**Kick-off: gravity cart with a distance dial**

An education brand that sells online to schools and parents wants a building-kit cart. Pupils aged 7 and up build it, let it roll off a 150 mm high ramp and read the distance from a pointer over a dial. It has no power source.

What it must do:
- Roll at least 1.2 m from the ramp. One pointer turn is to cover 1 m, within 10%; pupils mark their own scale and wipe it off again.
- Carry a 53 g ballast block and a rider on studs, 0.6 N together. Empty mass stays under 65 g, so that the block roughly doubles it.
- Take a pupil's hand leaning on the middle of the deck with 50 N.
- Survive a pupil holding the pointer while the cart rolls.
- Fit, built, in a tray space 165 mm long, 95 mm wide and 65 mm high.
- Go together and come apart by hand, with no join over 45 N, year after year, including after storage in damp cupboards.
- Meet EN 71-1.

It joins our existing building system: an 8 mm grid with 0.2 mm between neighbours, beams 7.8 mm wide and 7.4 mm high, round holes of 4.9 mm, cross-shaped axles 4.7 mm over the tips with 1.86 mm ribs, and studs 4.8 mm across and 1.7 mm high. Pieces that suit other sets are worth more to us than special ones.

Volume is 50,000 kits a year. The kit sells at about €25, and the bagged pieces should cost us no more than €3. It travels loose in a parcel. Returns on such kits come from snapped pieces and from joins that are too stiff or go slack.

The maker is a toy moulder with its own toolroom. It can fit small cores to 0.01 mm, but holds only about 0.1 mm in general. There is no assembly labour: pieces are counted into bags.

## Design

**What the ramp gives me**

A 58 g cart at 150 mm holds 0.058 × 9.81 × 0.15 = 85 mJ, and it leaves the ramp at 1.7 m/s at most, since the wheels' spin takes a share. That energy has to overcome rolling drag and turn the pointer for more than a metre. The dial therefore gets very little torque, and the structure is sized by hands, not by rolling.

**From wheel to pointer**

With 30.4 mm tyres, one wheel turn covers 95.5 mm, so the pointer needs a reduction of about 10. A single-start worm on an 8-tooth gear of module 1 gives 8 in one step and turns the axis upright. Putting the worm straight on the front axle is the simplest layout, but it gives 0.76 m a turn, and a pupil who holds the pointer then loads the teeth with the moving cart.

I put the worm on its own shaft, 16 mm above the front axle, and drive it with a silicone ring. The ring runs on the bare axle and in a pulley groove of 6.2 mm. At the cord's centre that is 7.4 / 5.9 = 1.25, so one pointer turn takes 95.5 × 1.25 × 8 = 0.96 m. Larger wheels would spoil this: a 40 mm tyre gives 1.26 m.

The belt is also the fuse. A bought ring of 15 mm bore and 1.2 mm cord is stretched by 4% and pulls with about 0.14 N. The two strands can differ by at most 0.28 N before it slips. That limits the worm to 0.28 × 3.7 = 1.0 N mm and a gear tooth to 1.0 × 8 / 4 = 2 N. It limits the drag at the tyres to 0.28 × 2.95 / 15.2 = 0.05 N, a tenth of the cart's weight. A ring three times as tight could drag with more than a quarter of the weight, so I keep it slack.

**Where the dial lies**

A pupil needs a big face to write on, so the disc is 64 mm across. Stood upright with 5 mm under it, it would reach 69 mm and miss the 65 mm height. Laid flat above the worm, it is read from above, and the cart ends at 55.6 mm.

The disc has a row of holes 8 mm apart. A pin through its centre hole and the pointer shaft through the next one stop it from turning. With its centre on the pin, the disc reaches only 0.8 mm ahead of the front tyres; with its centre on the shaft it would be 8.8 mm. The price is a needle that turns 8 mm off the disc's centre and passes over the front rim. A pupil can turn the disc half round if a central needle matters more.

**Frame and head**

Two 15-hole rails carry both axles, 112 mm apart. Between them lie two bricks, each eight studs long, which make a deck two studs wide for block and rider. A flat studded plate has nothing to clip to, because the rails have no studs; bricks with side holes are pinned through. A 13-hole rail would put the rear axle at the end face of the deck.

The head hangs on one cross axle 24 mm above the line of the rails' holes. Two angle beams stand as uprights, and two more reach forward from the axle to carry the worm shaft. All four are the same piece. A one-piece moulded head would use fewer parts, but it needs a large tool that serves only this cart. The €3 aim decides it. In the same way, one half bush serves five times: as pulley, as the stop at the other end of the worm shaft, twice as spacer and once as collar above the disc. The cart has 46 pieces of 21 kinds.

The cross block and its two spacers measure 7.8 + 4 + 4 = 15.8 mm and set the gap between the head beams. The worm is 15.4 mm long, so it floats by 0.4 mm and the beams take its thrust. The pointer shaft runs in the cross block, held by the gear below and the collar above, again with 0.4 mm of play.

Wheel axles of ten modules give a width of 83 mm. Twelve modules would give 99 mm, over the limit.

**Fits that a child can work**

Round pins carry friction ribs of 4.95 mm for the 4.9 mm holes, and a shallow lip that ramps both ways. Cross holes are only keyed by their flanks. In the beams and bushes they grip two axle tips, 0.08 mm tight over a short land, and the wall springs oval. These faces need the fitted cores; at 0.1 mm the grip would come and go from piece to piece.

Damp air settles the material. Nylon that grows by 0.5% opens a 4.7 mm hole by 0.02 mm, a quarter of the grip, and it softens as well. Bushes, half bushes and connector are therefore acetal, like the axles, the gear and the other pins. The stop pins are PA6, because there the swelling tightens the ribs. The worm is PA6 too: it slides on its shaft and runs against an acetal gear. Rails, bricks, angle beams, cross block and hubs are ABS, which is stiff and holds its size.

**Making it**

At 50,000 kits, with pieces shared between sets, steel injection moulds pay. I keep the beams to straight-pull tools, parted at mid-width, with pockets from both faces so that no wall is thick. Axles are parted along their length. Bushes and pins need slides or cores from both ends.

The disc is the exception. At 0.5 mm thick and 64 mm across it is hard to fill and keep flat, so it is cut from PP strip with its holes in one stroke of a steel-rule die.

The tyres are a soft TPE, hollow inside. The hollow removes about 1.6 cm³ each, or over 5 g a cart; solid tyres would leave the cart at about 64 g of its 65.

**Building order**

The bricks are pinned together first. One rail goes on, then the axles with their bushes, then the second rail. The head is built aside: cross block, spacers, beams, worm, uprights, disc and pointer shaft, with the gear pushed on from below. It is lowered over the rails and fixed with four stop pins, whose heads stand out for fingers to pull. Belt, wheels, connector and needle follow. The belt comes off once the left front wheel is pulled, so a worn ring is a quick change. There are no cables.

**Check against the brief**

- Distance per turn: 0.96 m by calculation, within 0.90 to 1.10 m, but belt slip has still to be measured; pupils calibrate against a rule.
- Roll of 1.2 m: to be tested. I estimate 1.6 m empty.
- Wipe-off scale: to be tested with the chosen pens on PP.
- Payload of 0.6 N: met; it is about a hundredth of the hand load.
- Hand load of 50 N at mid-deck: met. A rail sees 10.7 N × 48 mm at a pin hole, about 11 MPa, against about 40 for ABS. The rear axle is the weakest: 14.3 N × 19.7 mm over 6.9 mm³ gives 41 MPa, against about 65 for acetal. A hand on the deck's rear corner would take it past 70 MPa and may bend it for good. That stays open: I have to ask the buyer whether to allow for it, and if so the rear wheels must sit closer to the rails.
- Held pointer: met, through belt slip: 2 N bends a tooth, 4.6 mm wide and 1.2 mm thick at its neck, to under 4 MPa. Forcing the needle round is another matter, since the worm does not drive backwards and the teeth take the load. Their strength must be worked out for that, or a slipping joint added above the gear.
- Size: met, 147 mm long with the needle pointing forward, 83 mm wide and 55.6 mm high, in a space of 165 × 95 × 65 mm.
- Mass: met, 58 g against 65 g.
- Joins under 45 N: to be tested; I expect 10 to 30 N. Grip over the years isn't shown: ABS relaxes round an axle left in it, so aged and often rebuilt joins must be measured.
- Damp storage: to be tested. The cross socket in the stop pin's head will lose grip; it holds nothing in this cart, but for other sets the pin must become acetal.
- EN 71-1: to be tested. The needle is a plain axle 4.7 mm across with a rounded end, not a sharp pointer.
- Cost of €3: not costed; piece prices and tool shares must be added up before release. Repeated pieces, straight-pull tools and the die-cut disc serve it.
- Loose in a parcel: not shown; a bagged kit needs a drop test.
- Building system: met, with beams of 7.8 × 7.4 mm, holes of 4.9 mm, axles of 4.7 and 1.86 mm and studs of 4.8 × 1.7 mm on the 8 mm grid.

One more weakness: tooth backlash and the worm's float lose about 30 mm of floor when the cart reverses. Pupils should roll it forward a little before they mark zero.

design.py (build123d, millimetres) builds the pieces and their assembly, and ends with product, the parts list, where each made piece names the folder of its shop programs. Its other words: bodies: what moves as one, the first standing still; joins: how the copies of a body hold; joints: a tree, each at 0 in the pose drawn; couples: gears, screws, belts and cables; rolls: how it runs on the floor; order: each copy with the way it comes from, and how far; show: about six seconds of the product at work; along: threaded on before the wire is fixed; in_place: wound, tied or threaded where it sits; carries: the load of its use; yearly: how many are made in a year; spec: the ratings, loads, sizes and flows of such a product; tools: tool points with their payload.

FILE: design.py
"""A building-kit gravity cart whose front axle works a distance dial through a belt and a worm.

x runs along the axles toward the cart's left side, y toward the rear, z up.
"""

import math

from build123d import *


# The kit's system: every element mates on these faces
PITCH = 8.0
GAP = 0.2  # between neighbours on the grid
WIDTH = PITCH - GAP  # of a beam, along its holes
ROUND_D = 7.4  # a beam's height, and the flanges of bushes
HOLE_D = 4.9
RECESS_D = 6.0
RECESS_DEPTH, HOLE_EASE = 0.8, 0.3  # the ease leads a pin's lip into the hole from either side
AXLE_D, AXLE_RIB, AXLE_ROOT_R = 4.7, 1.86, 0.4  # runs in HOLE_D with 0.2 of play
AXLE_END = 0.6  # rounding
LEAD_IN, LONG_LEAD_IN = 0.3, 1.6  # at a cross hole's mouth
SLIP, TIP_SLIP = 0.04, 0.08  # a gripping cross hole is this much over the axle at its flanks, which only key it, and at its two free tips
# Gripping faces need their cores fitted to 0.01; a general moulding tolerance of 0.1 would lose the grip
GRIP, GRIP_L = 0.08, 2.4  # the other two tips are this much tight over a land midway, and spring the wall oval
SOCKET_GRIP, HUB_GRIP = 0.05, 0.03  # less tight where a socket's floor or a hub's spokes brace the wall
SLIDE = 0.14  # the worm's cross hole is this much over its shaft all round
SLIT = 1.0  # lets a grip spring
DRAFT, CORE_DRAFT = 0.8, 0.6
EDGE_R, CORNER_R, BEAM_EDGE_R = 0.3, 0.25, 0.2
END_PLAY = 0.4

# Beams
RAIL_HOLES = 15
LONG_LEG, SHORT_LEG = 3 * PITCH, PITCH
POCKET_W, POCKET_DEPTH, POCKET_R, POCKET_DRAFT, COLLAR_R = 5.3, 3.4, 0.3, 1.5, 3.6
WINDOW_X, WINDOW_L = 3.35, 1.0

# Deck brick
BRICK_STUDS = 8
BRICK_H, BRICK_HOLE_Z, BRICK_WALL, BRICK_ROOF = 9.6, 5.8, 1.5, 1.1
STUD_D, STUD_H = 4.8, 1.7
STUD_BORE = 3.0
SLEEVE_R, POST_D, POST_BORE = 3.35, 3.2, 1.3  # underside

# Pins
PIN_D, PIN_BORE = 4.7, 3.0
PIN_COLLAR_D, COLLAR_FLATS = 5.8, 5.0  # a flat sinks the gate
PIN_RIB_D, PIN_RIB_W, PIN_RIB_L, RIB_RAMP = 4.95, 0.9, 2.0, 1.0  # friction ribs, 0.05 tight in the hole
LIP_D, LIP_LAND = 5.3, 0.1  # over both fingers; the lip is oval and dies away toward the slot, so each finger gives 0.2 to pass a hole
LIP_ANGLE = 30.0  # to the axis, ahead and behind, so that a pin goes in and comes out with 10 to 25 N
PIN_SLOT_W, PIN_SLOT_L = 1.4, 6.4
PIN_WINDOW_L = 6.0  # lets the ribs of a long shank's inner module spring
PIN_PLAY = 0.05  # between a collar, or a lip's ramp, and the floor of its recess
COLLAR_L = GAP + 2 * (RECESS_DEPTH - PIN_PLAY)
STUB_L, STUB_SLOT_W, STUB_SLOT_L = 4.0, 1.2, 3.0
STUB_LIP_D, STUB_LIP_L, STUB_NOSE_D = 4.95, 0.75, 4.6

# Bushes and connectors
BUSH_L, HALF_BUSH_L = 7.7, 4.0  # two bushes keep their end play between rails that are pressed right home
FLANGE_L, WAIST_D = 1.1, 6.0
BUSH_SLIT_L = 4.6
GROOVE_D, GROOVE_W = 6.2, 2.2
EYE_L = 5.8  # over the two slit ends in a half bush's face
DISH_D, DISH_DEPTH = 5.6, 0.4
HEAD_TOP = BUSH_L - GAP / 2 + PIN_PLAY
NOTCH_R = 2.4  # a bush's notched flange sits between four studs
SLEEVE_END, SOCKET_FLOOR = 11.9, 3.9
GUSSET_W, GUSSET_END = 3.0, 6.4
CHEEK_W, CHEEK_END = 5.8, 2.9  # the connector's barrel is squared off toward its sleeve

# Wheels
WHEEL_W = 14.0
TYRE_D, SHOULDER_D, TYRE_FLAT = 30.4, 28.0, 7.0
CARCASS_D, CARCASS_SHOULDER_D = 28.2, 26.2
TREAD_BLOCKS, TREAD_GROOVE, TREAD_BAND, TREAD_DRAFT = 20, 2.3, 0.7, 1.0
TYRE_WALL, TYRE_ROOM_D = 2.4, 23.0  # hollow inside
TYRE_SQUEEZE, BEAD_EASE = 0.5, 0.8  # the beads are stretched onto the hub
HUB_D, CUP_D, HUB_RIB_D, HUB_RIB_W = 17.4, 15.2, 18.4, 1.2
BOSS_D, BOSS_L = 7.2, 7.8
WEB_FROM, WEB_T = 1.4, 1.8
SPOKES, SPOKE_GAP = 6, 0.9
SPOKE_T = 1.1  # thick enough to fill
CUP_SPOKE_W, SCALLOP_R = 2.6, 0.8
BOLT_D, BOLT_CIRCLE_R, BOLT_DEPTH = 1.4, 6.4, 2.5

MODULE, TEETH, PRESSURE_ANGLE = 1.0, 8, 20.0
LEAD = math.pi * MODULE
WORM_D, WORM_ROOT_D, WORM_CREST, WORM_TURNS = 9.8, 6.0, 0.6, 4.8
WORM_L = WIDTH + 2 * HALF_BUSH_L - END_PLAY  # shorter than the cross block and spacers that part the head beams
GEAR_D, GEAR_ROOT_D, GEAR_FACE, GEAR_STUB_D = 9.7, 5.8, 4.6, 7.0  # under the disc
TOOTH_T, TOOTH_NECK = 1.45, 1.2  # at the pitch circle and at the root
GATE_SINK, GATE_R = 0.4, 2.3  # worm and gear are gated in a step of one end face, clear of teeth and thrust faces
BELT_CORD = 1.2  # a ring of 15 mm bore, stretched by 4% to about 0.14 N; a tighter one brakes the cart
DISC_D, DISC_HOLE_D, DISC_HOLES = 64.0, 5.0, 4
DISC_T = 0.5

# Layout
AXLE_Z = TYRE_D / 2
WHEELBASE = (RAIL_HOLES - 1) * PITCH
BRICK_X, RAIL_X, UPRIGHT_X = 0.5 * PITCH, 1.5 * PITCH, 2.5 * PITCH
DECK_Y = 8 * PITCH
LEFT_PINS_Y = (5 * PITCH, 11 * PITCH)
RIGHT_PINS_Y = (6 * PITCH, 10 * PITCH)
UPRIGHT_Y = LONG_LEG
HEAD_Z = AXLE_Z + LONG_LEG
WORM_Z = HEAD_Z - SHORT_LEG
POINTER_Y = PITCH
DISC_PIN_Y = 2 * PITCH  # takes the disc's centre hole; turned half round, the disc also fits with that hole on the pointer shaft
WHEEL_X = 27.5  # a wheel's inner face
BUSH_X = RAIL_X - WIDTH / 2 - END_PLAY / 2 - BUSH_L / 2
HEAD_BEAM_X = WIDTH + HALF_BUSH_L  # home against the spacers
PULLEY_X = HEAD_BEAM_X + WIDTH / 2 + END_PLAY / 2 + HALF_BUSH_L / 2
SPACER_X = (WIDTH + HALF_BUSH_L) / 2  # half bushes that centre the cross block
DISC_Z = HEAD_Z + WIDTH / 2
COLLAR_Z = DISC_Z + DISC_T + END_PLAY / 2 + HALF_BUSH_L / 2
GEAR_Z = HEAD_Z - WIDTH - END_PLAY / 2
NEEDLE_Z = COLLAR_Z + (HALF_BUSH_L + WIDTH) / 2
POINTER_TURN = 160.0  # the needle's bearing from +x
WORM_TURN = (270 - TEETH * (POINTER_TURN - 270)) % 360  # lays the thread's groove round the gear's front tooth
FRONT_TURN = -25.0  # of the front axle
STOP_PIN_TURN = 65.0


def length_of(modules):
    """An element's length for so many steps of the grid."""
    return modules * PITCH - GAP


def cross(d=AXLE_D, rib=AXLE_RIB, corner_r=AXLE_ROOT_R):
    """The kit's axle section, or that of a hole for it."""
    with BuildSketch() as section:
        Rectangle(2 * d, rib)
        Rectangle(rib, 2 * d)
        fillet(section.vertices().sort_by_distance((0, 0, 0))[:4], corner_r)
        Circle(d / 2, mode=Mode.INTERSECT)
    return section.sketch


def cross_hole(length, grip=GRIP, lead=LEAD_IN, land=GRIP_L):
    """The kit's cross hole along z, centred. Its two arms along x taper to a land that grips; the other two stay clear, so that the wall can spring oval."""
    bore = cross(AXLE_D + TIP_SLIP, AXLE_RIB + SLIP) if grip else cross(AXLE_D + SLIDE, AXLE_RIB + SLIDE)
    mouth = cross(AXLE_D + 2 * LEAD_IN, AXLE_RIB + 2 * LEAD_IN, AXLE_ROOT_R - LEAD_IN)
    tight, clear = (AXLE_D - grip) / 2, (AXLE_D + SLIDE) / 2
    with BuildPart() as pads:
        with BuildSketch(Plane.XZ):
            Polygon((tight, 0), (tight, -land / 2), (clear, -length / 2), (clear, 0), align=None)
        revolve(axis=Axis.Z)
        Box(PITCH, AXLE_D / 2, length, mode=Mode.INTERSECT)
    with BuildPart() as hole:
        extrude(bore, amount=-length / 2)
        if grip:
            add(pads.part, mode=Mode.SUBTRACT)
        with BuildSketch(Plane.XY.offset(-length / 2)):
            add(mouth)
        extrude(amount=lead, taper=math.degrees(math.atan(LEAD_IN / lead)))
        mirror(about=Plane.XY)
    return hole.part


def pin_hole():
    """The kit's round hole along z, with a recess at each mouth."""
    floor = WIDTH / 2 - RECESS_DEPTH
    with BuildPart() as hole:
        with BuildSketch(Plane.XZ):
            Polygon((0, 0), (HOLE_D / 2, 0), (HOLE_D / 2, floor - HOLE_EASE), (HOLE_D / 2 + HOLE_EASE / 2, floor),
                    (RECESS_D / 2 - PIN_PLAY, floor), (RECESS_D / 2, WIDTH / 2), (0, WIDTH / 2), align=None)
            mirror(about=Plane.XZ)
        revolve(axis=Axis.Z)
    return hole.part


def pin_bore(low, high):
    """A pin's bore along z: two drafted cores that meet halfway."""
    waist = PIN_BORE / 2 - (high - low) / 2 * math.tan(math.radians(CORE_DRAFT))
    with BuildPart() as bore:
        with BuildSketch(Plane.XZ):
            Polygon((0, low), (PIN_BORE / 2, low), (waist, (low + high) / 2), (PIN_BORE / 2, high), (0, high), align=None)
        revolve(axis=Axis.Z)
    return bore.part


def pockets():
    """The two waisted pockets that core a beam out between two holes on the x axis."""
    with BuildPart() as pair:
        with BuildSketch(Plane.XY.offset(WIDTH / 2)) as waist:
            Rectangle(PITCH - COLLAR_R, POCKET_W)
            with GridLocations(PITCH, 0, 2, 1):
                Circle(COLLAR_R, mode=Mode.SUBTRACT)
            fillet(waist.vertices(), POCKET_R)
        extrude(amount=-POCKET_DEPTH)
        draft(pair.faces().filter_by(Axis.Z, reverse=True), Plane.XY.offset(WIDTH / 2), -POCKET_DRAFT)
        mirror(about=Plane.XY)
    return pair.part


def make_rail():
    """Straight beam along x, centred, with its holes along z."""
    hole, pocket = pin_hole(), pockets()
    with BuildPart() as rail:
        with BuildSketch():
            SlotCenterToCenter(WHEELBASE, ROUND_D)
        extrude(amount=WIDTH / 2, both=True, taper=DRAFT)
        fillet(rail.faces().filter_by(Axis.Z).edges(), BEAM_EDGE_R)
        with GridLocations(PITCH, 0, RAIL_HOLES, 1):
            add(hole, mode=Mode.SUBTRACT)
        with GridLocations(PITCH, 0, RAIL_HOLES - 1, 1):
            add(pocket, mode=Mode.SUBTRACT)
    return rail.part


def sprung_hole(window_l=WINDOW_L):
    """A gripping cross hole along z, slit through to a window toward x so that it springs; the window ends at the next hole's collar."""
    bore = cross_hole(WIDTH, lead=LONG_LEAD_IN)
    with BuildPart() as opening:
        with BuildSketch(Plane.XY.offset(WIDTH / 2)) as window:
            with Locations((WINDOW_X, 0)):
                Rectangle(window_l, POCKET_W, align=(Align.MIN, Align.CENTER))
            with Locations((PITCH, 0)):
                Circle(COLLAR_R, mode=Mode.SUBTRACT)
            fillet(window.vertices(), POCKET_R)
            Rectangle(WINDOW_X, SLIT, align=(Align.MIN, Align.CENTER))
        extrude(amount=-WIDTH / 2)
        draft(opening.faces().filter_by(Axis.Z, reverse=True), Plane.XY.offset(WIDTH / 2), -POCKET_DRAFT)
        mirror(about=Plane.XY)
        add(bore, rotation=(0, 0, 90))
    return opening.part


def make_angle_beam():
    """2 x 4 angle beam; corner hole at the origin, long leg along x with a cross hole at its end, short leg along y."""
    hole, pocket, grip = pin_hole(), pockets(), sprung_hole(PITCH / 2)
    with BuildPart() as beam:
        with BuildSketch():
            with Locations((LONG_LEG / 2, 0)):
                SlotCenterToCenter(LONG_LEG, ROUND_D)
            with Locations((0, SHORT_LEG / 2)):
                SlotCenterToCenter(SHORT_LEG, ROUND_D, rotation=90)
        extrude(amount=WIDTH / 2, both=True, taper=DRAFT)
        fillet(beam.faces().filter_by(Axis.Z).edges(), BEAM_EDGE_R)
        with Locations((0, SHORT_LEG), (0, 0), (PITCH, 0), (2 * PITCH, 0)):
            add(hole, mode=Mode.SUBTRACT)
        with Locations((0.5 * PITCH, 0), (1.5 * PITCH, 0), Location((0, SHORT_LEG / 2, 0), 90)):
            add(pocket, mode=Mode.SUBTRACT)
        with Locations(Location((LONG_LEG, 0, 0), 180)):
            add(grip, mode=Mode.SUBTRACT)
    return beam.part


def make_deck_brick():
    """1 x 8 brick with hollow studs and seven round holes; the middle hole lies on the y axis."""
    length, foot, top = length_of(BRICK_STUDS), -BRICK_HOLE_Z, BRICK_H - BRICK_HOLE_Z
    room_w = WIDTH - 2 * BRICK_WALL  # takes a stud
    holes = GridLocations(PITCH, 0, BRICK_STUDS - 1, 1).locations
    hole = pin_hole()
    with BuildPart() as sleeve:
        with BuildSketch(Plane.XZ):
            Circle(SLEEVE_R)
            Trapezoid(2 * SLEEVE_R + GAP, top, 90 - math.degrees(math.atan(GAP / 2 / top)), rotation=180, align=(Align.CENTER, Align.MAX))
        extrude(amount=WIDTH / 2 - RECESS_DEPTH, both=True)
        with BuildSketch(Plane.XY.offset(foot + GAP)):
            Circle(POST_D / 2)
        extrude(amount=BRICK_HOLE_Z - SLEEVE_R + RECESS_DEPTH, taper=-DRAFT)
        with BuildSketch(Plane.XY.offset(foot)):
            Circle(POST_BORE / 2)
        extrude(amount=BRICK_HOLE_Z - SLEEVE_R - GAP, taper=DRAFT, mode=Mode.SUBTRACT)
    with BuildPart() as brick:
        with BuildSketch(Plane.XY.offset(foot)):
            Rectangle(length, WIDTH)
        extrude(amount=BRICK_H, taper=DRAFT)
        with BuildSketch(Plane.XY.offset(foot)):
            Rectangle(length - 2 * BRICK_WALL, room_w)
        extrude(amount=BRICK_H - BRICK_ROOF, taper=DRAFT, mode=Mode.SUBTRACT)
        with Locations(holes):
            add(sleeve.part)
            add(hole, rotation=(90, 0, 0), mode=Mode.SUBTRACT)
        with Locations((0, 0, top)):
            with GridLocations(PITCH, 0, BRICK_STUDS, 1):
                Cylinder(STUD_D / 2, STUD_H, align=(Align.CENTER, Align.CENTER, Align.MIN))
                Cylinder(STUD_BORE / 2, STUD_H, align=(Align.CENTER, Align.CENTER, Align.MIN), mode=Mode.SUBTRACT)
        fillet(brick.edges().filter_by(GeomType.CIRCLE).group_by(Axis.Z)[-1], GAP)
    return brick.part


def axle(modules):
    """Cross axle along z, centred on the origin."""
    section, length = cross(), length_of(modules)
    with BuildPart() as shaft:
        Cylinder(AXLE_D / 2, length)
        fillet(shaft.edges().filter_by(GeomType.CIRCLE), AXLE_END)
        extrude(section, amount=length, both=True, mode=Mode.INTERSECT)
    return shaft.part


def make_wheel_axle():
    return axle(10)


def make_head_axle():
    return axle(6)


def make_worm_shaft():
    return axle(5)


def make_pointer_shaft():
    return axle(4)


def make_needle():
    return axle(3)


def spool(length):
    """The outside of a bush along z: a waist between two flanges."""
    with BuildPart() as body:
        with BuildSketch(Plane.XZ) as profile:
            Rectangle(ROUND_D / 2, length, align=(Align.MIN, Align.CENTER))
            with Locations((WAIST_D / 2, 0)):
                Rectangle(ROUND_D, length - 2 * FLANGE_L, align=(Align.MIN, Align.CENTER), mode=Mode.SUBTRACT)
            fillet(profile.vertices().group_by(Axis.X)[1], CORNER_R)
            fillet(profile.vertices().group_by(Axis.X)[-1], EDGE_R)
        revolve(axis=Axis.Z)
    return body.part


def slit(length, width=SLIT):
    """A round-ended slit that lies along z and goes right through along y."""
    with BuildPart() as cut:
        with BuildSketch(Plane.XZ):
            SlotOverall(length, width, rotation=90)
        extrude(amount=PITCH, both=True)
    return cut.part


def notches():
    """The room of four studs round the z axis, for a flange that ends at z = 0."""
    with BuildPart() as studs:
        with GridLocations(PITCH, PITCH, 2, 2):
            Cylinder(NOTCH_R, 2 * STUD_H)
    return studs.part


def make_bush():
    """Slit bush along z; the upper flange is notched."""
    body, bore, spring, studs = spool(BUSH_L), cross_hole(BUSH_L), slit(BUSH_SLIT_L), notches()
    with BuildPart() as bush:
        add(body)
        add([bore, spring], mode=Mode.SUBTRACT)
        with Locations((0, 0, BUSH_L / 2)):
            add(studs, mode=Mode.SUBTRACT)
    return bush.part


def half_bush_bore():
    """A cross hole with two arms drawn out into slits."""
    bore = cross_hole(HALF_BUSH_L)
    with BuildPart() as opening:
        with BuildSketch():
            SlotOverall(EYE_L, SLIT, rotation=90)
        extrude(amount=HALF_BUSH_L / 2, both=True)
        add(bore)
    return opening.part


def make_half_bush():
    """Half bush along z; its groove makes it a pulley."""
    bore, spring = half_bush_bore(), slit(GROOVE_W - 2 * GAP)
    with BuildPart() as bush:
        with BuildSketch(Plane.XZ) as profile:
            Rectangle(ROUND_D / 2, HALF_BUSH_L, align=(Align.MIN, Align.CENTER))
            fillet(profile.vertices().group_by(Axis.X)[-1], EDGE_R)
            with BuildLine():
                groove = ThreePointArc((ROUND_D / 2, -GROOVE_W / 2), (GROOVE_D / 2, 0), (ROUND_D / 2, GROOVE_W / 2))
                Line(groove @ 1, groove @ 0)
            make_face(mode=Mode.SUBTRACT)
        revolve(axis=Axis.Z)
        add([bore, spring], mode=Mode.SUBTRACT)
    return bush.part


def shank(modules):
    """A pin's shank from the grid plane z = 0 upward: friction ribs in every hole it passes, slotted under them, and an oval lip at its end."""
    tip, slope, proud = length_of(modules) + GAP / 2, math.tan(math.radians(LIP_ANGLE)), (LIP_D - PIN_D) / 2
    crown = tip - RECESS_DEPTH + PIN_PLAY + (LIP_D - HOLE_D - HOLE_EASE) / 2 / slope
    middles = [(k + 0.5) * PITCH for k in range(modules)]
    slot, window = slit(2 * PIN_SLOT_L, PIN_SLOT_W), slit(PIN_WINDOW_L, PIN_SLOT_W)
    with BuildPart() as lip:  # each finger's lip has the shank's radius, about an axis that is set outward
        with BuildSketch(Plane.XZ):
            foot, nose = crown - 2 * proud / slope, crown + LIP_LAND
            Polygon((proud, foot), (PIN_D / 2 - proud, foot), (LIP_D / 2, crown), (LIP_D / 2, nose),
                    (LIP_D / 2 - (tip - nose) * slope, tip), (proud, tip), align=None)
        revolve(axis=Axis((proud, 0, 0), (0, 0, 1)))
        split(bisect_by=Plane.YZ.offset(proud))
        mirror(about=Plane.YZ)
    with BuildPart() as ribs:
        with BuildSketch(Plane.XZ):
            for middle in middles:
                start, end = middle - PIN_RIB_L / 2, middle + PIN_RIB_L / 2
                Polygon((0, start - RIB_RAMP), ((PIN_D - GAP) / 2, start - RIB_RAMP), (PIN_RIB_D / 2, start),
                        (PIN_RIB_D / 2, end), ((PIN_D - GAP) / 2, end + RIB_RAMP), (0, end + RIB_RAMP), align=None)
        revolve(axis=Axis.Z)
        with BuildSketch():
            Rectangle(PITCH, PIN_RIB_W, rotation=45)
            Rectangle(PITCH, PIN_RIB_W, rotation=-45)
        extrude(amount=tip, mode=Mode.INTERSECT)
    with BuildPart() as pin:
        Cylinder(PIN_D / 2, crown + LIP_LAND / 2, align=(Align.CENTER, Align.CENTER, Align.MIN))
        add([lip.part, ribs.part])
        with Locations((0, 0, tip)):
            add(slot, mode=Mode.SUBTRACT)
        for middle in middles[:-1]:
            with Locations((0, 0, middle)):
                add(window, mode=Mode.SUBTRACT)
    return pin.part


def make_long_pin():
    """Friction pin of three modules along z; the collar is at the origin and the long end below it."""
    short, long, bore = shank(1), shank(2), pin_bore(-2 * PITCH, PITCH)
    with BuildPart() as pin:
        Cylinder(PIN_COLLAR_D / 2, COLLAR_L)
        Box(PITCH, COLLAR_FLATS, PITCH, mode=Mode.INTERSECT)
        add(short)
        add(long, rotation=(180, 0, 0))  # reaches through both bricks
        add(bore, mode=Mode.SUBTRACT)
    return pin.part


def stop_pin_socket():
    """The dished cross hole in a stop pin's head."""
    depth = HEAD_TOP - DISH_DEPTH - FLANGE_L
    bore = cross_hole(2 * depth, SOCKET_GRIP, land=depth)
    with BuildPart() as socket:
        with Locations((0, 0, FLANGE_L)):
            add(bore)
        split(bisect_by=Plane.XY.offset(FLANGE_L))
        with Locations((0, 0, HEAD_TOP)):
            Cylinder(DISH_D / 2, 2 * DISH_DEPTH)
    return socket.part


def make_stop_pin():
    """Friction pin of two modules below the origin, with a bush for a head above it."""
    long, bore = shank(2), pin_bore(-2 * PITCH, PITCH)
    head, socket, spring = spool(BUSH_L), stop_pin_socket(), slit(BUSH_SLIT_L)
    with BuildPart() as pin:
        add(long, rotation=(180, 0, 0))
        Cylinder(PIN_COLLAR_D / 2, COLLAR_L)
        with Locations((0, 0, HEAD_TOP - BUSH_L / 2)):
            add(head)
            add(spring, mode=Mode.SUBTRACT)
        add([socket, bore], mode=Mode.SUBTRACT)
    return pin.part


def make_disc_pin():
    """Three-quarter pin: one module below the origin, and above it a slotted stub that keeps the disc from turning."""
    short, slot, bore = shank(1), slit(2 * STUB_SLOT_L, STUB_SLOT_W), pin_bore(-PITCH, STUB_L)
    low, high, catch = -COLLAR_L / 2, -GAP / 2, STUB_L - STUB_LIP_L
    with BuildPart() as pin:
        with BuildSketch(Plane.XZ):
            Polygon((0, low), (PIN_COLLAR_D / 2, low), (PIN_COLLAR_D / 2, high), (PIN_D / 2, high), (PIN_D / 2, catch),
                    (STUB_LIP_D / 2, catch), (STUB_LIP_D / 2, catch + LIP_LAND), (STUB_NOSE_D / 2, STUB_L), (0, STUB_L), align=None)
        revolve(axis=Axis.Z)
        Box(PITCH, COLLAR_FLATS, 2 * PITCH, mode=Mode.INTERSECT)
        add(short, rotation=(180, 0, 0))
        add(bore, mode=Mode.SUBTRACT)
        with Locations((0, 0, STUB_L)):
            add(slot, mode=Mode.SUBTRACT)
    return pin.part


def make_cross_block():
    """Cross hole along y at the origin, and two round holes along z for the disc pin and the pointer shaft."""
    hole, pocket, grip = pin_hole(), pockets(), sprung_hole()
    with BuildPart() as block:  # outline from above
        with BuildSketch():
            with Locations((1.5 * PITCH, 0)):
                SlotCenterToCenter(PITCH, ROUND_D)
            with Locations((PITCH / 2, 0)):
                Rectangle(PITCH / 2, ROUND_D, align=(Align.MIN, Align.CENTER))
        extrude(amount=WIDTH / 2, both=True, taper=DRAFT)
        with BuildSketch(Plane.XZ):
            Circle(ROUND_D / 2)
            Rectangle(WINDOW_X + WINDOW_L + SLIT / 2, ROUND_D, align=(Align.MIN, Align.CENTER))
        extrude(amount=WIDTH / 2, both=True)
        with Locations((PITCH, 0), (2 * PITCH, 0)):
            add(hole, mode=Mode.SUBTRACT)
        with Locations((1.5 * PITCH, 0)):
            add(pocket, mode=Mode.SUBTRACT)
        add(grip, rotation=(90, 0, 0), mode=Mode.SUBTRACT)
    return block.part


def needle_socket():
    """The blind cross hole along x in the connector's sleeve."""
    depth = SLEEVE_END - SOCKET_FLOOR
    bore = cross_hole(2 * depth, SOCKET_GRIP, land=depth + GRIP_L)
    with BuildPart() as socket:
        with Locations((SOCKET_FLOOR, 0, 0)):
            add(bore, rotation=(0, 90, 0))
        split(bisect_by=Plane.YZ.offset(SOCKET_FLOOR))
    return socket.part


def make_pointer_connector():
    """A slit bush along z with a slit sleeve along x, whose flange is notched; both have gripping cross holes."""
    barrel, bore, socket, spring, studs = spool(WIDTH), cross_hole(WIDTH, SOCKET_GRIP), needle_socket(), slit(BUSH_SLIT_L), notches()
    with BuildPart() as connector:
        with BuildSketch() as profile:
            with Locations((SLEEVE_END, 0)):
                Rectangle(SLEEVE_END - AXLE_RIB, WAIST_D / 2, align=(Align.MAX, Align.MIN))
                Rectangle(FLANGE_L, ROUND_D / 2, align=(Align.MAX, Align.MIN))
            fillet(profile.vertices().group_by(Axis.Y)[-1], EDGE_R)
        revolve(axis=Axis.X)
        add(barrel)
        Box(CHEEK_END, CHEEK_W, WIDTH, align=(Align.MIN, Align.CENTER, Align.CENTER))
        with BuildSketch(Plane.XZ):
            Polygon((0, 0), (GUSSET_END, 0), (GUSSET_END, WAIST_D / 2 - GAP), (SOCKET_FLOOR, WIDTH / 2), (0, WIDTH / 2), align=None)
            mirror(about=Plane.XZ)
        extrude(amount=GUSSET_W / 2, both=True)
        add([bore, socket, spring], mode=Mode.SUBTRACT)
        with Locations(((SOCKET_FLOOR + SLEEVE_END) / 2, 0, 0)):
            add(spring, rotation=(0, 90, 0), mode=Mode.SUBTRACT)
        with Locations((SLEEVE_END, 0, 0)):
            add(studs, rotation=(0, 90, 0), mode=Mode.SUBTRACT)
    return connector.part


def make_hub():
    """Six twin spokes on z = 0; the cup above has six scallops and six bolt holes in its floor."""
    bore = cross_hole(BOSS_L, HUB_GRIP, LONG_LEAD_IN)
    with BuildPart() as hub:
        with BuildSketch(Plane.XZ) as rim:
            Rectangle(HUB_D / 2, WHEEL_W, align=Align.MIN)
            fillet(rim.vertices().group_by(Axis.X)[-1], EDGE_R)
            with Locations((0, TYRE_WALL + HUB_RIB_W / 2), (0, WHEEL_W - TYRE_WALL - HUB_RIB_W / 2)):
                Rectangle(HUB_RIB_D / 2, HUB_RIB_W, align=(Align.MIN, Align.CENTER))  # ribs that keep the tyre's beads apart
        revolve(axis=Axis.Z)
        with BuildSketch(Plane.XY.offset(WHEEL_W)):
            Circle(CUP_D / 2)
        extrude(amount=BOSS_L - WHEEL_W, taper=DRAFT, mode=Mode.SUBTRACT)
        fillet(hub.faces().sort_by(Axis.Z)[-1].inner_wires()[0].edges(), EDGE_R)
        with BuildSketch(Plane.XY.offset(BOSS_L)) as scallops:
            Circle(CUP_D / 2 - GAP)
            Circle(BOSS_D / 2, mode=Mode.SUBTRACT)
            with PolarLocations(CUP_D / 4, SPOKES):
                Rectangle(CUP_D / 2, CUP_SPOKE_W, mode=Mode.SUBTRACT)
            fillet(scallops.vertices(), SCALLOP_R)
        extrude(amount=WEB_FROM + WEB_T - BOSS_L, taper=DRAFT, mode=Mode.SUBTRACT)
        with Locations((0, 0, BOSS_L)):
            with PolarLocations(BOLT_CIRCLE_R, SPOKES):
                Cylinder(BOLT_D / 2, BOLT_DEPTH, align=(Align.CENTER, Align.CENTER, Align.MAX), mode=Mode.SUBTRACT)
        with BuildSketch():
            Circle(CUP_D / 2)
            Circle(BOSS_D / 2, mode=Mode.SUBTRACT)
            with PolarLocations(CUP_D / 4, SPOKES):
                with GridLocations(0, SPOKE_GAP + SPOKE_T, 1, 2):
                    Rectangle(CUP_D / 2, SPOKE_T, mode=Mode.SUBTRACT)
        extrude(amount=WEB_FROM, mode=Mode.SUBTRACT)
        with Locations((0, 0, BOSS_L / 2)):
            add(bore, mode=Mode.SUBTRACT)
    return hub.part


def make_tyre():
    """Hollow tyre about z, centred; two staggered rows of blocks beside a centre band."""
    half, bead = WHEEL_W / 2, (HUB_D - TYRE_SQUEEZE) / 2
    with BuildPart() as groove:
        with BuildSketch(Plane.XZ):
            with BuildLine():
                Polyline((CARCASS_D / 2, TYRE_FLAT / 2), (CARCASS_D / 2, 0), (TYRE_D, 0), (TYRE_D, half), (CARCASS_SHOULDER_D / 2, half))
                TangentArc((CARCASS_D / 2, TYRE_FLAT / 2), (CARCASS_SHOULDER_D / 2, half), tangent=(0, 1))
            make_face()
        revolve(axis=Axis.Z)
        with BuildSketch(Plane.XY.offset(TREAD_BAND / 2)):
            with Locations((TYRE_D / 2, 0)):
                Rectangle(PITCH, TREAD_GROOVE)
        extrude(amount=WHEEL_W, taper=-TREAD_DRAFT, mode=Mode.INTERSECT)
    with BuildPart() as tyre:
        with BuildSketch(Plane.XZ) as profile:
            with BuildLine():
                Polyline((SHOULDER_D / 2, half), (HUB_D / 2, half), (bead, half - BEAD_EASE), (bead, 0), (TYRE_D / 2, 0), (TYRE_D / 2, TYRE_FLAT / 2))
                TangentArc((TYRE_D / 2, TYRE_FLAT / 2), (SHOULDER_D / 2, half), tangent=(0, 1))
            make_face()
            mirror(about=Plane.XZ)
            RectangleRounded(TYRE_ROOM_D, WHEEL_W - 2 * TYRE_WALL, TYRE_WALL, mode=Mode.SUBTRACT)
        revolve(axis=Axis.Z)
        with PolarLocations(0, TREAD_BLOCKS):
            add(groove.part, mode=Mode.SUBTRACT)
        with PolarLocations(0, TREAD_BLOCKS, start_angle=180 / TREAD_BLOCKS):
            add(groove.part, rotation=(180, 0, 0), mode=Mode.SUBTRACT)
    return tyre.part


def gate_step():
    """Sinks one quarter of an end face at z = 0, between the cross hole's +x and +y arms, so that a gate's stub stands below the face."""
    with BuildPart() as step:
        with Locations(((AXLE_RIB - GAP) / 2, (AXLE_RIB - GAP) / 2)):
            Box(AXLE_D, AXLE_D, 2 * GATE_SINK, align=(Align.MIN, Align.MIN, Align.CENTER))
    return step.part


def make_worm():
    """Single-start right-hand worm along z, with blunt thread ends; it slides on its shaft."""
    bore, step, slope = cross_hole(WORM_L, grip=0), gate_step(), math.tan(math.radians(PRESSURE_ANGLE))
    foot, crest = WORM_ROOT_D / 2 - GAP, WORM_D / 2
    half_foot = WORM_CREST / 2 + (crest - foot) * slope
    with BuildPart() as thread:
        with BuildLine():
            path = Helix(LEAD, WORM_TURNS * LEAD, foot)
        with BuildSketch(Plane.XZ):
            Polygon((foot, -half_foot), (crest, -WORM_CREST / 2), (crest, WORM_CREST / 2), (foot, half_foot), align=None)
        sweep(path=path, is_frenet=True)
    with BuildPart() as worm:
        Cylinder(WORM_ROOT_D / 2, WORM_L + LEAD)
        with Locations(Location((0, 0, -WORM_TURNS * LEAD / 2), -WORM_TURNS * 180)):
            add(thread.part)
        Cylinder(WORM_D, WORM_L, mode=Mode.INTERSECT)
        add(bore, mode=Mode.SUBTRACT)
        with Locations((0, 0, -WORM_L / 2)):
            add(step, mode=Mode.SUBTRACT)
    return worm.part


def make_gear():
    """Spur gear about z; the teeth run on as low stubs to both ends, where they take the thrust."""
    bore, step, angle = cross_hole(WIDTH), gate_step(), math.radians(PRESSURE_ANGLE)
    pitch_r = MODULE * TEETH / 2
    base_r = pitch_r * math.cos(angle)

    def flank(r):
        roll = math.acos(base_r / r)
        half = TOOTH_T / 2 / pitch_r + math.tan(angle) - angle - math.tan(roll) + roll
        return r * math.cos(half), r * math.sin(half)

    points = [flank(base_r + (GEAR_D / 2 - base_r) * (k / 5) ** 1.5) for k in range(6)]
    with BuildSketch() as tooth:
        with BuildLine():
            Spline(points)
            Polyline(points[0], (GEAR_ROOT_D / 2 + GAP, TOOTH_NECK / 2), (AXLE_D / 2, TOOTH_NECK / 2), (AXLE_D / 2, 0), (GEAR_D / 2, 0))
            RadiusArc((GEAR_D / 2, 0), points[-1], -GEAR_D / 2)
        make_face()
        mirror(about=Plane.XZ)
    with BuildPart() as gear:
        with BuildSketch():
            Circle(GEAR_ROOT_D / 2)
            with PolarLocations(0, TEETH):
                add(tooth.sketch)
        extrude(amount=WIDTH / 2, both=True)
        with BuildSketch(Plane.XZ):
            Polygon((GEAR_STUB_D / 2, WIDTH), (GEAR_STUB_D / 2, GEAR_FACE / 2), (pitch_r, GEAR_FACE / 2),
                    (GEAR_D / 2 + GAP, GEAR_FACE / 2 - LEAD_IN), (GEAR_D / 2 + GAP, WIDTH), align=None)
            mirror(about=Plane.XZ)
        revolve(axis=Axis.Z, mode=Mode.SUBTRACT)
        add(bore, mode=Mode.SUBTRACT)
        with Locations((0, 0, -WIDTH / 2)):
            add(step, mode=Mode.SUBTRACT)
    return gear.part


def make_dial_disc():
    """Blank dial, which its user marks with a wipe-off pen; a centre hole and a radial row along x."""
    with BuildPart() as disc:
        with BuildSketch():
            Circle(DISC_D / 2)
            with Locations([(k * PITCH, 0) for k in range(DISC_HOLES)]):
                Circle(DISC_HOLE_D / 2, mode=Mode.SUBTRACT)
        extrude(amount=DISC_T)
    return disc.part


def make_belt():
    """Silicone ring as it lies stretched: the axle is at the origin, the pulley above it along y."""
    span, low, high = WORM_Z - AXLE_Z, (AXLE_D + BELT_CORD) / 2, (GROOVE_D + BELT_CORD) / 2
    lean = math.asin((high - low) / span)
    side = Vector(math.cos(lean), -math.sin(lean))
    a, b = side * low, Vector(0, span) + side * high
    with BuildPart() as belt:
        with BuildLine() as loop:
            Line(a, b)
            ThreePointArc(b, (0, span + high), (-b.X, b.Y))
            Line((-b.X, b.Y), (-a.X, a.Y))
            ThreePointArc((-a.X, a.Y), (0, -low), a)
        with BuildSketch(Plane(a, z_dir=b - a)):
            Circle(BELT_CORD / 2)
        sweep(path=loop.line)
    return belt.part


def across(x, y, z, way=1, turn=0.0):
    """A place whose z axis runs across the cart, toward way, and whose x axis points down before it is turned."""
    return Pos(x, y, z) * Rot(turn, 0, 0) * Rot(0, 90 * way, 0) * Rot(0, 0, 90 - 90 * way)


def laid(origin, x_dir, z_dir):
    """A place given by its origin and two of its axes."""
    return Plane(origin, x_dir, z_dir).location


SIDES = (1, -1)  # left, right
AXLES = ((0, FRONT_TURN), (WHEELBASE, 0))  # y and turn
POINTER = Pos(0, POINTER_Y, 0) * Rot(0, 0, POINTER_TURN)

if __name__ == "__main__":
    rail, angle_beam, brick, cross_block = make_rail(), make_angle_beam(), make_deck_brick(), make_cross_block()
    long_pin, stop_pin, bush, half_bush = make_long_pin(), make_stop_pin(), make_bush(), make_half_bush()
    wheel_axle, hub, tyre = make_wheel_axle(), make_hub(), make_tyre()
    assembly = Compound(children=[
        *[Location((s * BRICK_X, DECK_Y, AXLE_Z), (0, 0, 90)) * brick for s in SIDES],  # Deck brick
        *[across(s * PITCH, y, AXLE_Z, s) * long_pin for s, ys in zip(SIDES, (LEFT_PINS_Y, RIGHT_PINS_Y)) for y in ys],  # Long pin
        *[laid((s * RAIL_X, WHEELBASE / 2, AXLE_Z), (0, 1, 0), (1, 0, 0)) * rail for s in SIDES],  # Rail
        *[laid((s * UPRIGHT_X, UPRIGHT_Y, AXLE_Z), (0, 0, 1), (-1, 0, 0)) * angle_beam for s in SIDES],  # Angle beam
        *[laid((s * HEAD_BEAM_X, 0, HEAD_Z), (0, 1, 0), (-1, 0, 0)) * angle_beam for s in SIDES],  # Angle beam
        *[across(s * (UPRIGHT_X + PITCH / 2), y, AXLE_Z, s, STOP_PIN_TURN) * stop_pin for s in SIDES for y in (UPRIGHT_Y, UPRIGHT_Y + SHORT_LEG)],  # Stop pin
        across(0, UPRIGHT_Y, HEAD_Z) * make_head_axle(),  # Head axle-1
        Location((0, UPRIGHT_Y, HEAD_Z), (0, 0, -90)) * cross_block,  # Cross block-1
        Location((0, DISC_PIN_Y, HEAD_Z + PITCH / 2), (0, 0, 90)) * make_disc_pin(),  # Disc pin-1
        Location((0, DISC_PIN_Y, DISC_Z), (0, 0, -90)) * make_dial_disc(),  # Dial disc-1
        *[across(0, y, AXLE_Z, 1, turn) * wheel_axle for y, turn in AXLES],  # Wheel axle
        *[across(s * BUSH_X, y, AXLE_Z, -s, turn + 90) * bush for y, turn in AXLES for s in SIDES],  # Bush
        *[across(s * WHEEL_X, y, AXLE_Z, s, turn) * hub for y, turn in AXLES for s in SIDES],  # Hub
        *[across(s * (WHEEL_X + WHEEL_W / 2), y, AXLE_Z, s, turn) * tyre for y, turn in AXLES for s in SIDES],  # Tyre
        across(0, 0, WORM_Z, 1, WORM_TURN) * make_worm_shaft(),  # Worm shaft-1
        across(0, 0, WORM_Z, 1, WORM_TURN) * make_worm(),  # Worm-1
        *[across(s * PULLEY_X, 0, WORM_Z, 1, WORM_TURN) * half_bush for s in SIDES],  # Half bush
        *[across(s * SPACER_X, UPRIGHT_Y, HEAD_Z) * half_bush for s in SIDES],  # Half bush
        POINTER * Pos(0, 0, COLLAR_Z) * half_bush,  # Half bush-5
        POINTER * Pos(0, 0, NEEDLE_Z + (WIDTH - length_of(4)) / 2) * make_pointer_shaft(),  # Pointer shaft-1
        POINTER * Pos(0, 0, GEAR_Z) * make_gear(),  # Gear-1
        POINTER * Pos(0, 0, NEEDLE_Z) * make_pointer_connector(),  # Pointer connector-1
        POINTER * across(SOCKET_FLOOR + length_of(3) / 2, 0, NEEDLE_Z) * make_needle(),  # Needle-1
        laid((PULLEY_X, 0, AXLE_Z), (0, 1, 0), (1, 0, 0)) * make_belt(),  # Belt-1
    ])

WHITE, BLUE, RED, YELLOW = "#f4f1ec plastic", "#1238a8 plastic", "#c4202a plastic", "#f2cd2c plastic"
BLACK, GREY, DARK_GREY = "#151515 plastic", "#a0a3a8 plastic", "#45484a plastic"
ACETAL = "acetal (POM)"  # also for the bushes and the connector, whose cross holes must keep their size and grip in damp air


def made(name, material, finish):
    return name, {"folder": name.lower().replace(" ", "_"), "material": material, "finish": finish}


def copies(name, *numbers):
    return [f"{name}-{n}" for n in numbers]


LEFT, RIGHT, UP, DOWN, FRONT = [1, 0, 0], [-1, 0, 0], [0, 0, 1], [0, 0, -1], [0, -1, 0]
NEEDLE_WAY = [math.cos(math.radians(POINTER_TURN)), math.sin(math.radians(POINTER_TURN)), 0]

# Unpowered: height on the ramp drives the cart, so it has no drives, cables or boards
product = {
    "name": "Building-kit toy cart with odometer dial",
    "yearly": 50000,
    "pieces": dict([
        made("Deck brick", "ABS", BLUE),
        made("Long pin", ACETAL, BLACK),
        made("Rail", "ABS", WHITE),
        made("Angle beam", "ABS", BLUE),
        made("Stop pin", "PA6", RED),
        made("Head axle", ACETAL, BLACK),
        made("Cross block", "ABS", RED),
        made("Disc pin", ACETAL, "#2c2e2e plastic"),
        made("Dial disc", "PP", "#3558dc plastic"),
        made("Wheel axle", ACETAL, BLACK),
        made("Bush", ACETAL, GREY),
        made("Hub", "ABS", GREY),
        made("Tyre", "TPE", "black rubber"),  # SEBS
        made("Worm shaft", ACETAL, GREY),
        made("Worm", "PA6", GREY),
        made("Half bush", ACETAL, YELLOW),
        made("Pointer shaft", ACETAL, BLACK),
        made("Gear", ACETAL, DARK_GREY),
        made("Pointer connector", ACETAL, RED),
        made("Needle", ACETAL, GREY),
        ("Belt", {"bought": "silicone round belt, 15 bore x 1.2 cord", "material": "silicone", "finish": "#f6f6f6 plastic", "grams": 0.07}),  # white silicone
    ]),
    "bodies": {
        "frame": ["Deck brick-1"],
        "front wheels": ["Wheel axle-1", *copies("Bush", 1, 2), *copies("Hub", 1, 2), *copies("Tyre", 1, 2)],
        "rear wheels": ["Wheel axle-2", *copies("Bush", 3, 4), *copies("Hub", 3, 4), *copies("Tyre", 3, 4)],
        "worm": ["Worm shaft-1", "Worm-1", *copies("Half bush", 1, 2)],  # the worm is keyed, and floats between the head beams
        "pointer": ["Pointer shaft-1", "Gear-1", "Half bush-5", "Pointer connector-1", "Needle-1"],
    },
    "joins": [  # every one comes apart again by hand
        *[[f"Long pin-{n}", f"Rail-{side}", "snap"] for n, side in ((1, 1), (2, 1), (3, 2), (4, 2))],
        *[[f"Long pin-{n}", f"Deck brick-{side}", "press"] for n, side in ((1, 1), (2, 1), (3, 2), (4, 2))],
        *[[f"Long pin-{n}", f"Deck brick-{side}", "snap"] for n, side in ((1, 2), (2, 2), (3, 1), (4, 1))],
        *[[f"Stop pin-{n}", f"Angle beam-{side}", "press"] for n, side in ((1, 1), (2, 1), (3, 2), (4, 2))],
        *[[f"Stop pin-{n}", f"Rail-{side}", "snap"] for n, side in ((1, 1), (2, 1), (3, 2), (4, 2))],
        *[["Head axle-1", copy, "press"] for copy in (*copies("Angle beam", 1, 2, 3, 4), *copies("Half bush", 3, 4), "Cross block-1")],
        ["Disc pin-1", "Cross block-1", "snap"],
        ["Dial disc-1", "Cross block-1", "rests"],  # captive under the pointer's half bush, and located by pin and shaft
        *[[f"Wheel axle-{(n + 1) // 2}", f"{name}-{n}", "press"] for name in ("Bush", "Hub") for n in (1, 2, 3, 4)],
        *[[f"Hub-{n}", f"Tyre-{n}", "press"] for n in (1, 2, 3, 4)],
        *[["Worm shaft-1", copy, "press"] for copy in copies("Half bush", 1, 2)],
        *[["Pointer shaft-1", copy, "press"] for copy in ("Gear-1", "Half bush-5", "Pointer connector-1")],
        ["Needle-1", "Pointer connector-1", "press"],
    ],
    "joints": [
        {"name": "front axle", "type": "hinge", "on": "frame", "moves": "front wheels", "at": [0, 0, AXLE_Z], "axis": LEFT},
        {"name": "rear axle", "type": "hinge", "on": "frame", "moves": "rear wheels", "at": [0, WHEELBASE, AXLE_Z], "axis": LEFT},
        {"name": "worm shaft", "type": "hinge", "on": "frame", "moves": "worm", "at": [0, 0, WORM_Z], "axis": LEFT},
        {"name": "pointer shaft", "type": "hinge", "on": "frame", "moves": "pointer", "at": [0, POINTER_Y, HEAD_Z], "axis": UP},
    ],
    "couples": [
        {"follows": "worm shaft", "drive": "front axle", "between": ["Half bush-1", "Wheel axle-1"], "belt": "Belt-1"},  # by friction: it slips if the needle is held
        {"follows": "pointer shaft", "drive": "worm shaft", "ratio": -1 / TEETH, "between": ["Gear-1", "Worm-1"]},
    ],
    "rolls": {"along": FRONT, "wheels": [["front axle", "Tyre-1"], ["front axle", "Tyre-2"], ["rear axle", "Tyre-3"], ["rear axle", "Tyre-4"]]},
    "order": [
        {"put": ["Deck brick-1"]},
        {"put": copies("Long pin", 1, 2), "from": LEFT, "travel": 20},
        {"put": ["Deck brick-2"], "from": RIGHT, "travel": 12},
        {"put": copies("Long pin", 3, 4), "from": RIGHT, "travel": 20},
        {"put": ["Rail-1"], "from": LEFT, "travel": 12},
        {"put": copies("Wheel axle", 1, 2), "from": LEFT, "travel": 60},
        {"put": copies("Bush", 1, 3), "from": RIGHT, "travel": 52},
        {"put": copies("Bush", 2, 4), "from": RIGHT, "travel": 44},
        {"put": ["Rail-2"], "from": RIGHT, "travel": 36},
        {"group": "head", "steps": [
            {"put": ["Head axle-1"]},
            {"put": ["Cross block-1"], "from": LEFT, "travel": 32},
            {"put": ["Half bush-3"], "from": LEFT, "travel": 24},
            {"put": ["Half bush-4"], "from": RIGHT, "travel": 24},
            {"put": ["Angle beam-3"], "from": LEFT, "travel": 20},
            {"put": ["Worm shaft-1"], "from": LEFT, "travel": 40},
            {"put": ["Worm-1"], "from": RIGHT, "travel": 36},
            {"put": ["Angle beam-4"], "from": RIGHT, "travel": 20},
            {"put": ["Half bush-1"], "from": LEFT, "travel": 10},
            {"put": ["Half bush-2"], "from": RIGHT, "travel": 10},
            {"put": ["Angle beam-1"], "from": LEFT, "travel": 12},
            {"put": ["Angle beam-2"], "from": RIGHT, "travel": 12},
            {"put": ["Disc pin-1"], "from": UP, "travel": 12},
            {"put": ["Dial disc-1"], "from": UP, "travel": 10},
            {"group": "spindle", "steps": [
                {"put": ["Pointer shaft-1"]},
                {"put": ["Half bush-5"], "from": UP, "travel": 16},
            ]},
            {"put": ["@spindle"], "from": UP, "travel": 28},
            {"put": ["Gear-1"], "from": DOWN, "travel": 16},
        ]},
        {"put": ["@head"], "from": UP, "travel": 20},
        {"put": copies("Stop pin", 1, 2), "from": LEFT, "travel": 20},
        {"put": copies("Stop pin", 3, 4), "from": RIGHT, "travel": 20},
        {"put": ["Belt-1"], "in_place": "wound"},  # a closed ring, stretched over axle end and pulley
        *[step for n, way in zip((1, 2, 3, 4), (LEFT, RIGHT, LEFT, RIGHT)) for step in (
            {"group": f"wheel {n}", "steps": [{"put": [f"Hub-{n}"]}, {"put": [f"Tyre-{n}"], "from": way, "travel": 18}]},
            {"put": [f"@wheel {n}"], "from": way, "travel": 16},
        )],
        {"put": ["Pointer connector-1"], "from": UP, "travel": 12},
        {"put": ["Needle-1"], "from": NEEDLE_WAY, "travel": 12},
    ],
    "show": [{"move": {"roll": 1000}, "seconds": 6}],
    "carries": [{"on": copies("Deck brick", 1, 2), "newtons": 0.6}],  # the 53 g ballast block and a rider
    "tools": [{"on": "Deck brick-1", "at": [BRICK_X, DECK_Y, AXLE_Z + BRICK_H - BRICK_HOLE_Z], "payload_kg": 0.053}],
    "spec": {"size": [83, 143, 56], "grams": 58,
             "loads": [{"on": "Deck brick-1", "newtons": 50, "way": DOWN}]},  # a pupil's hand leans on the deck
}
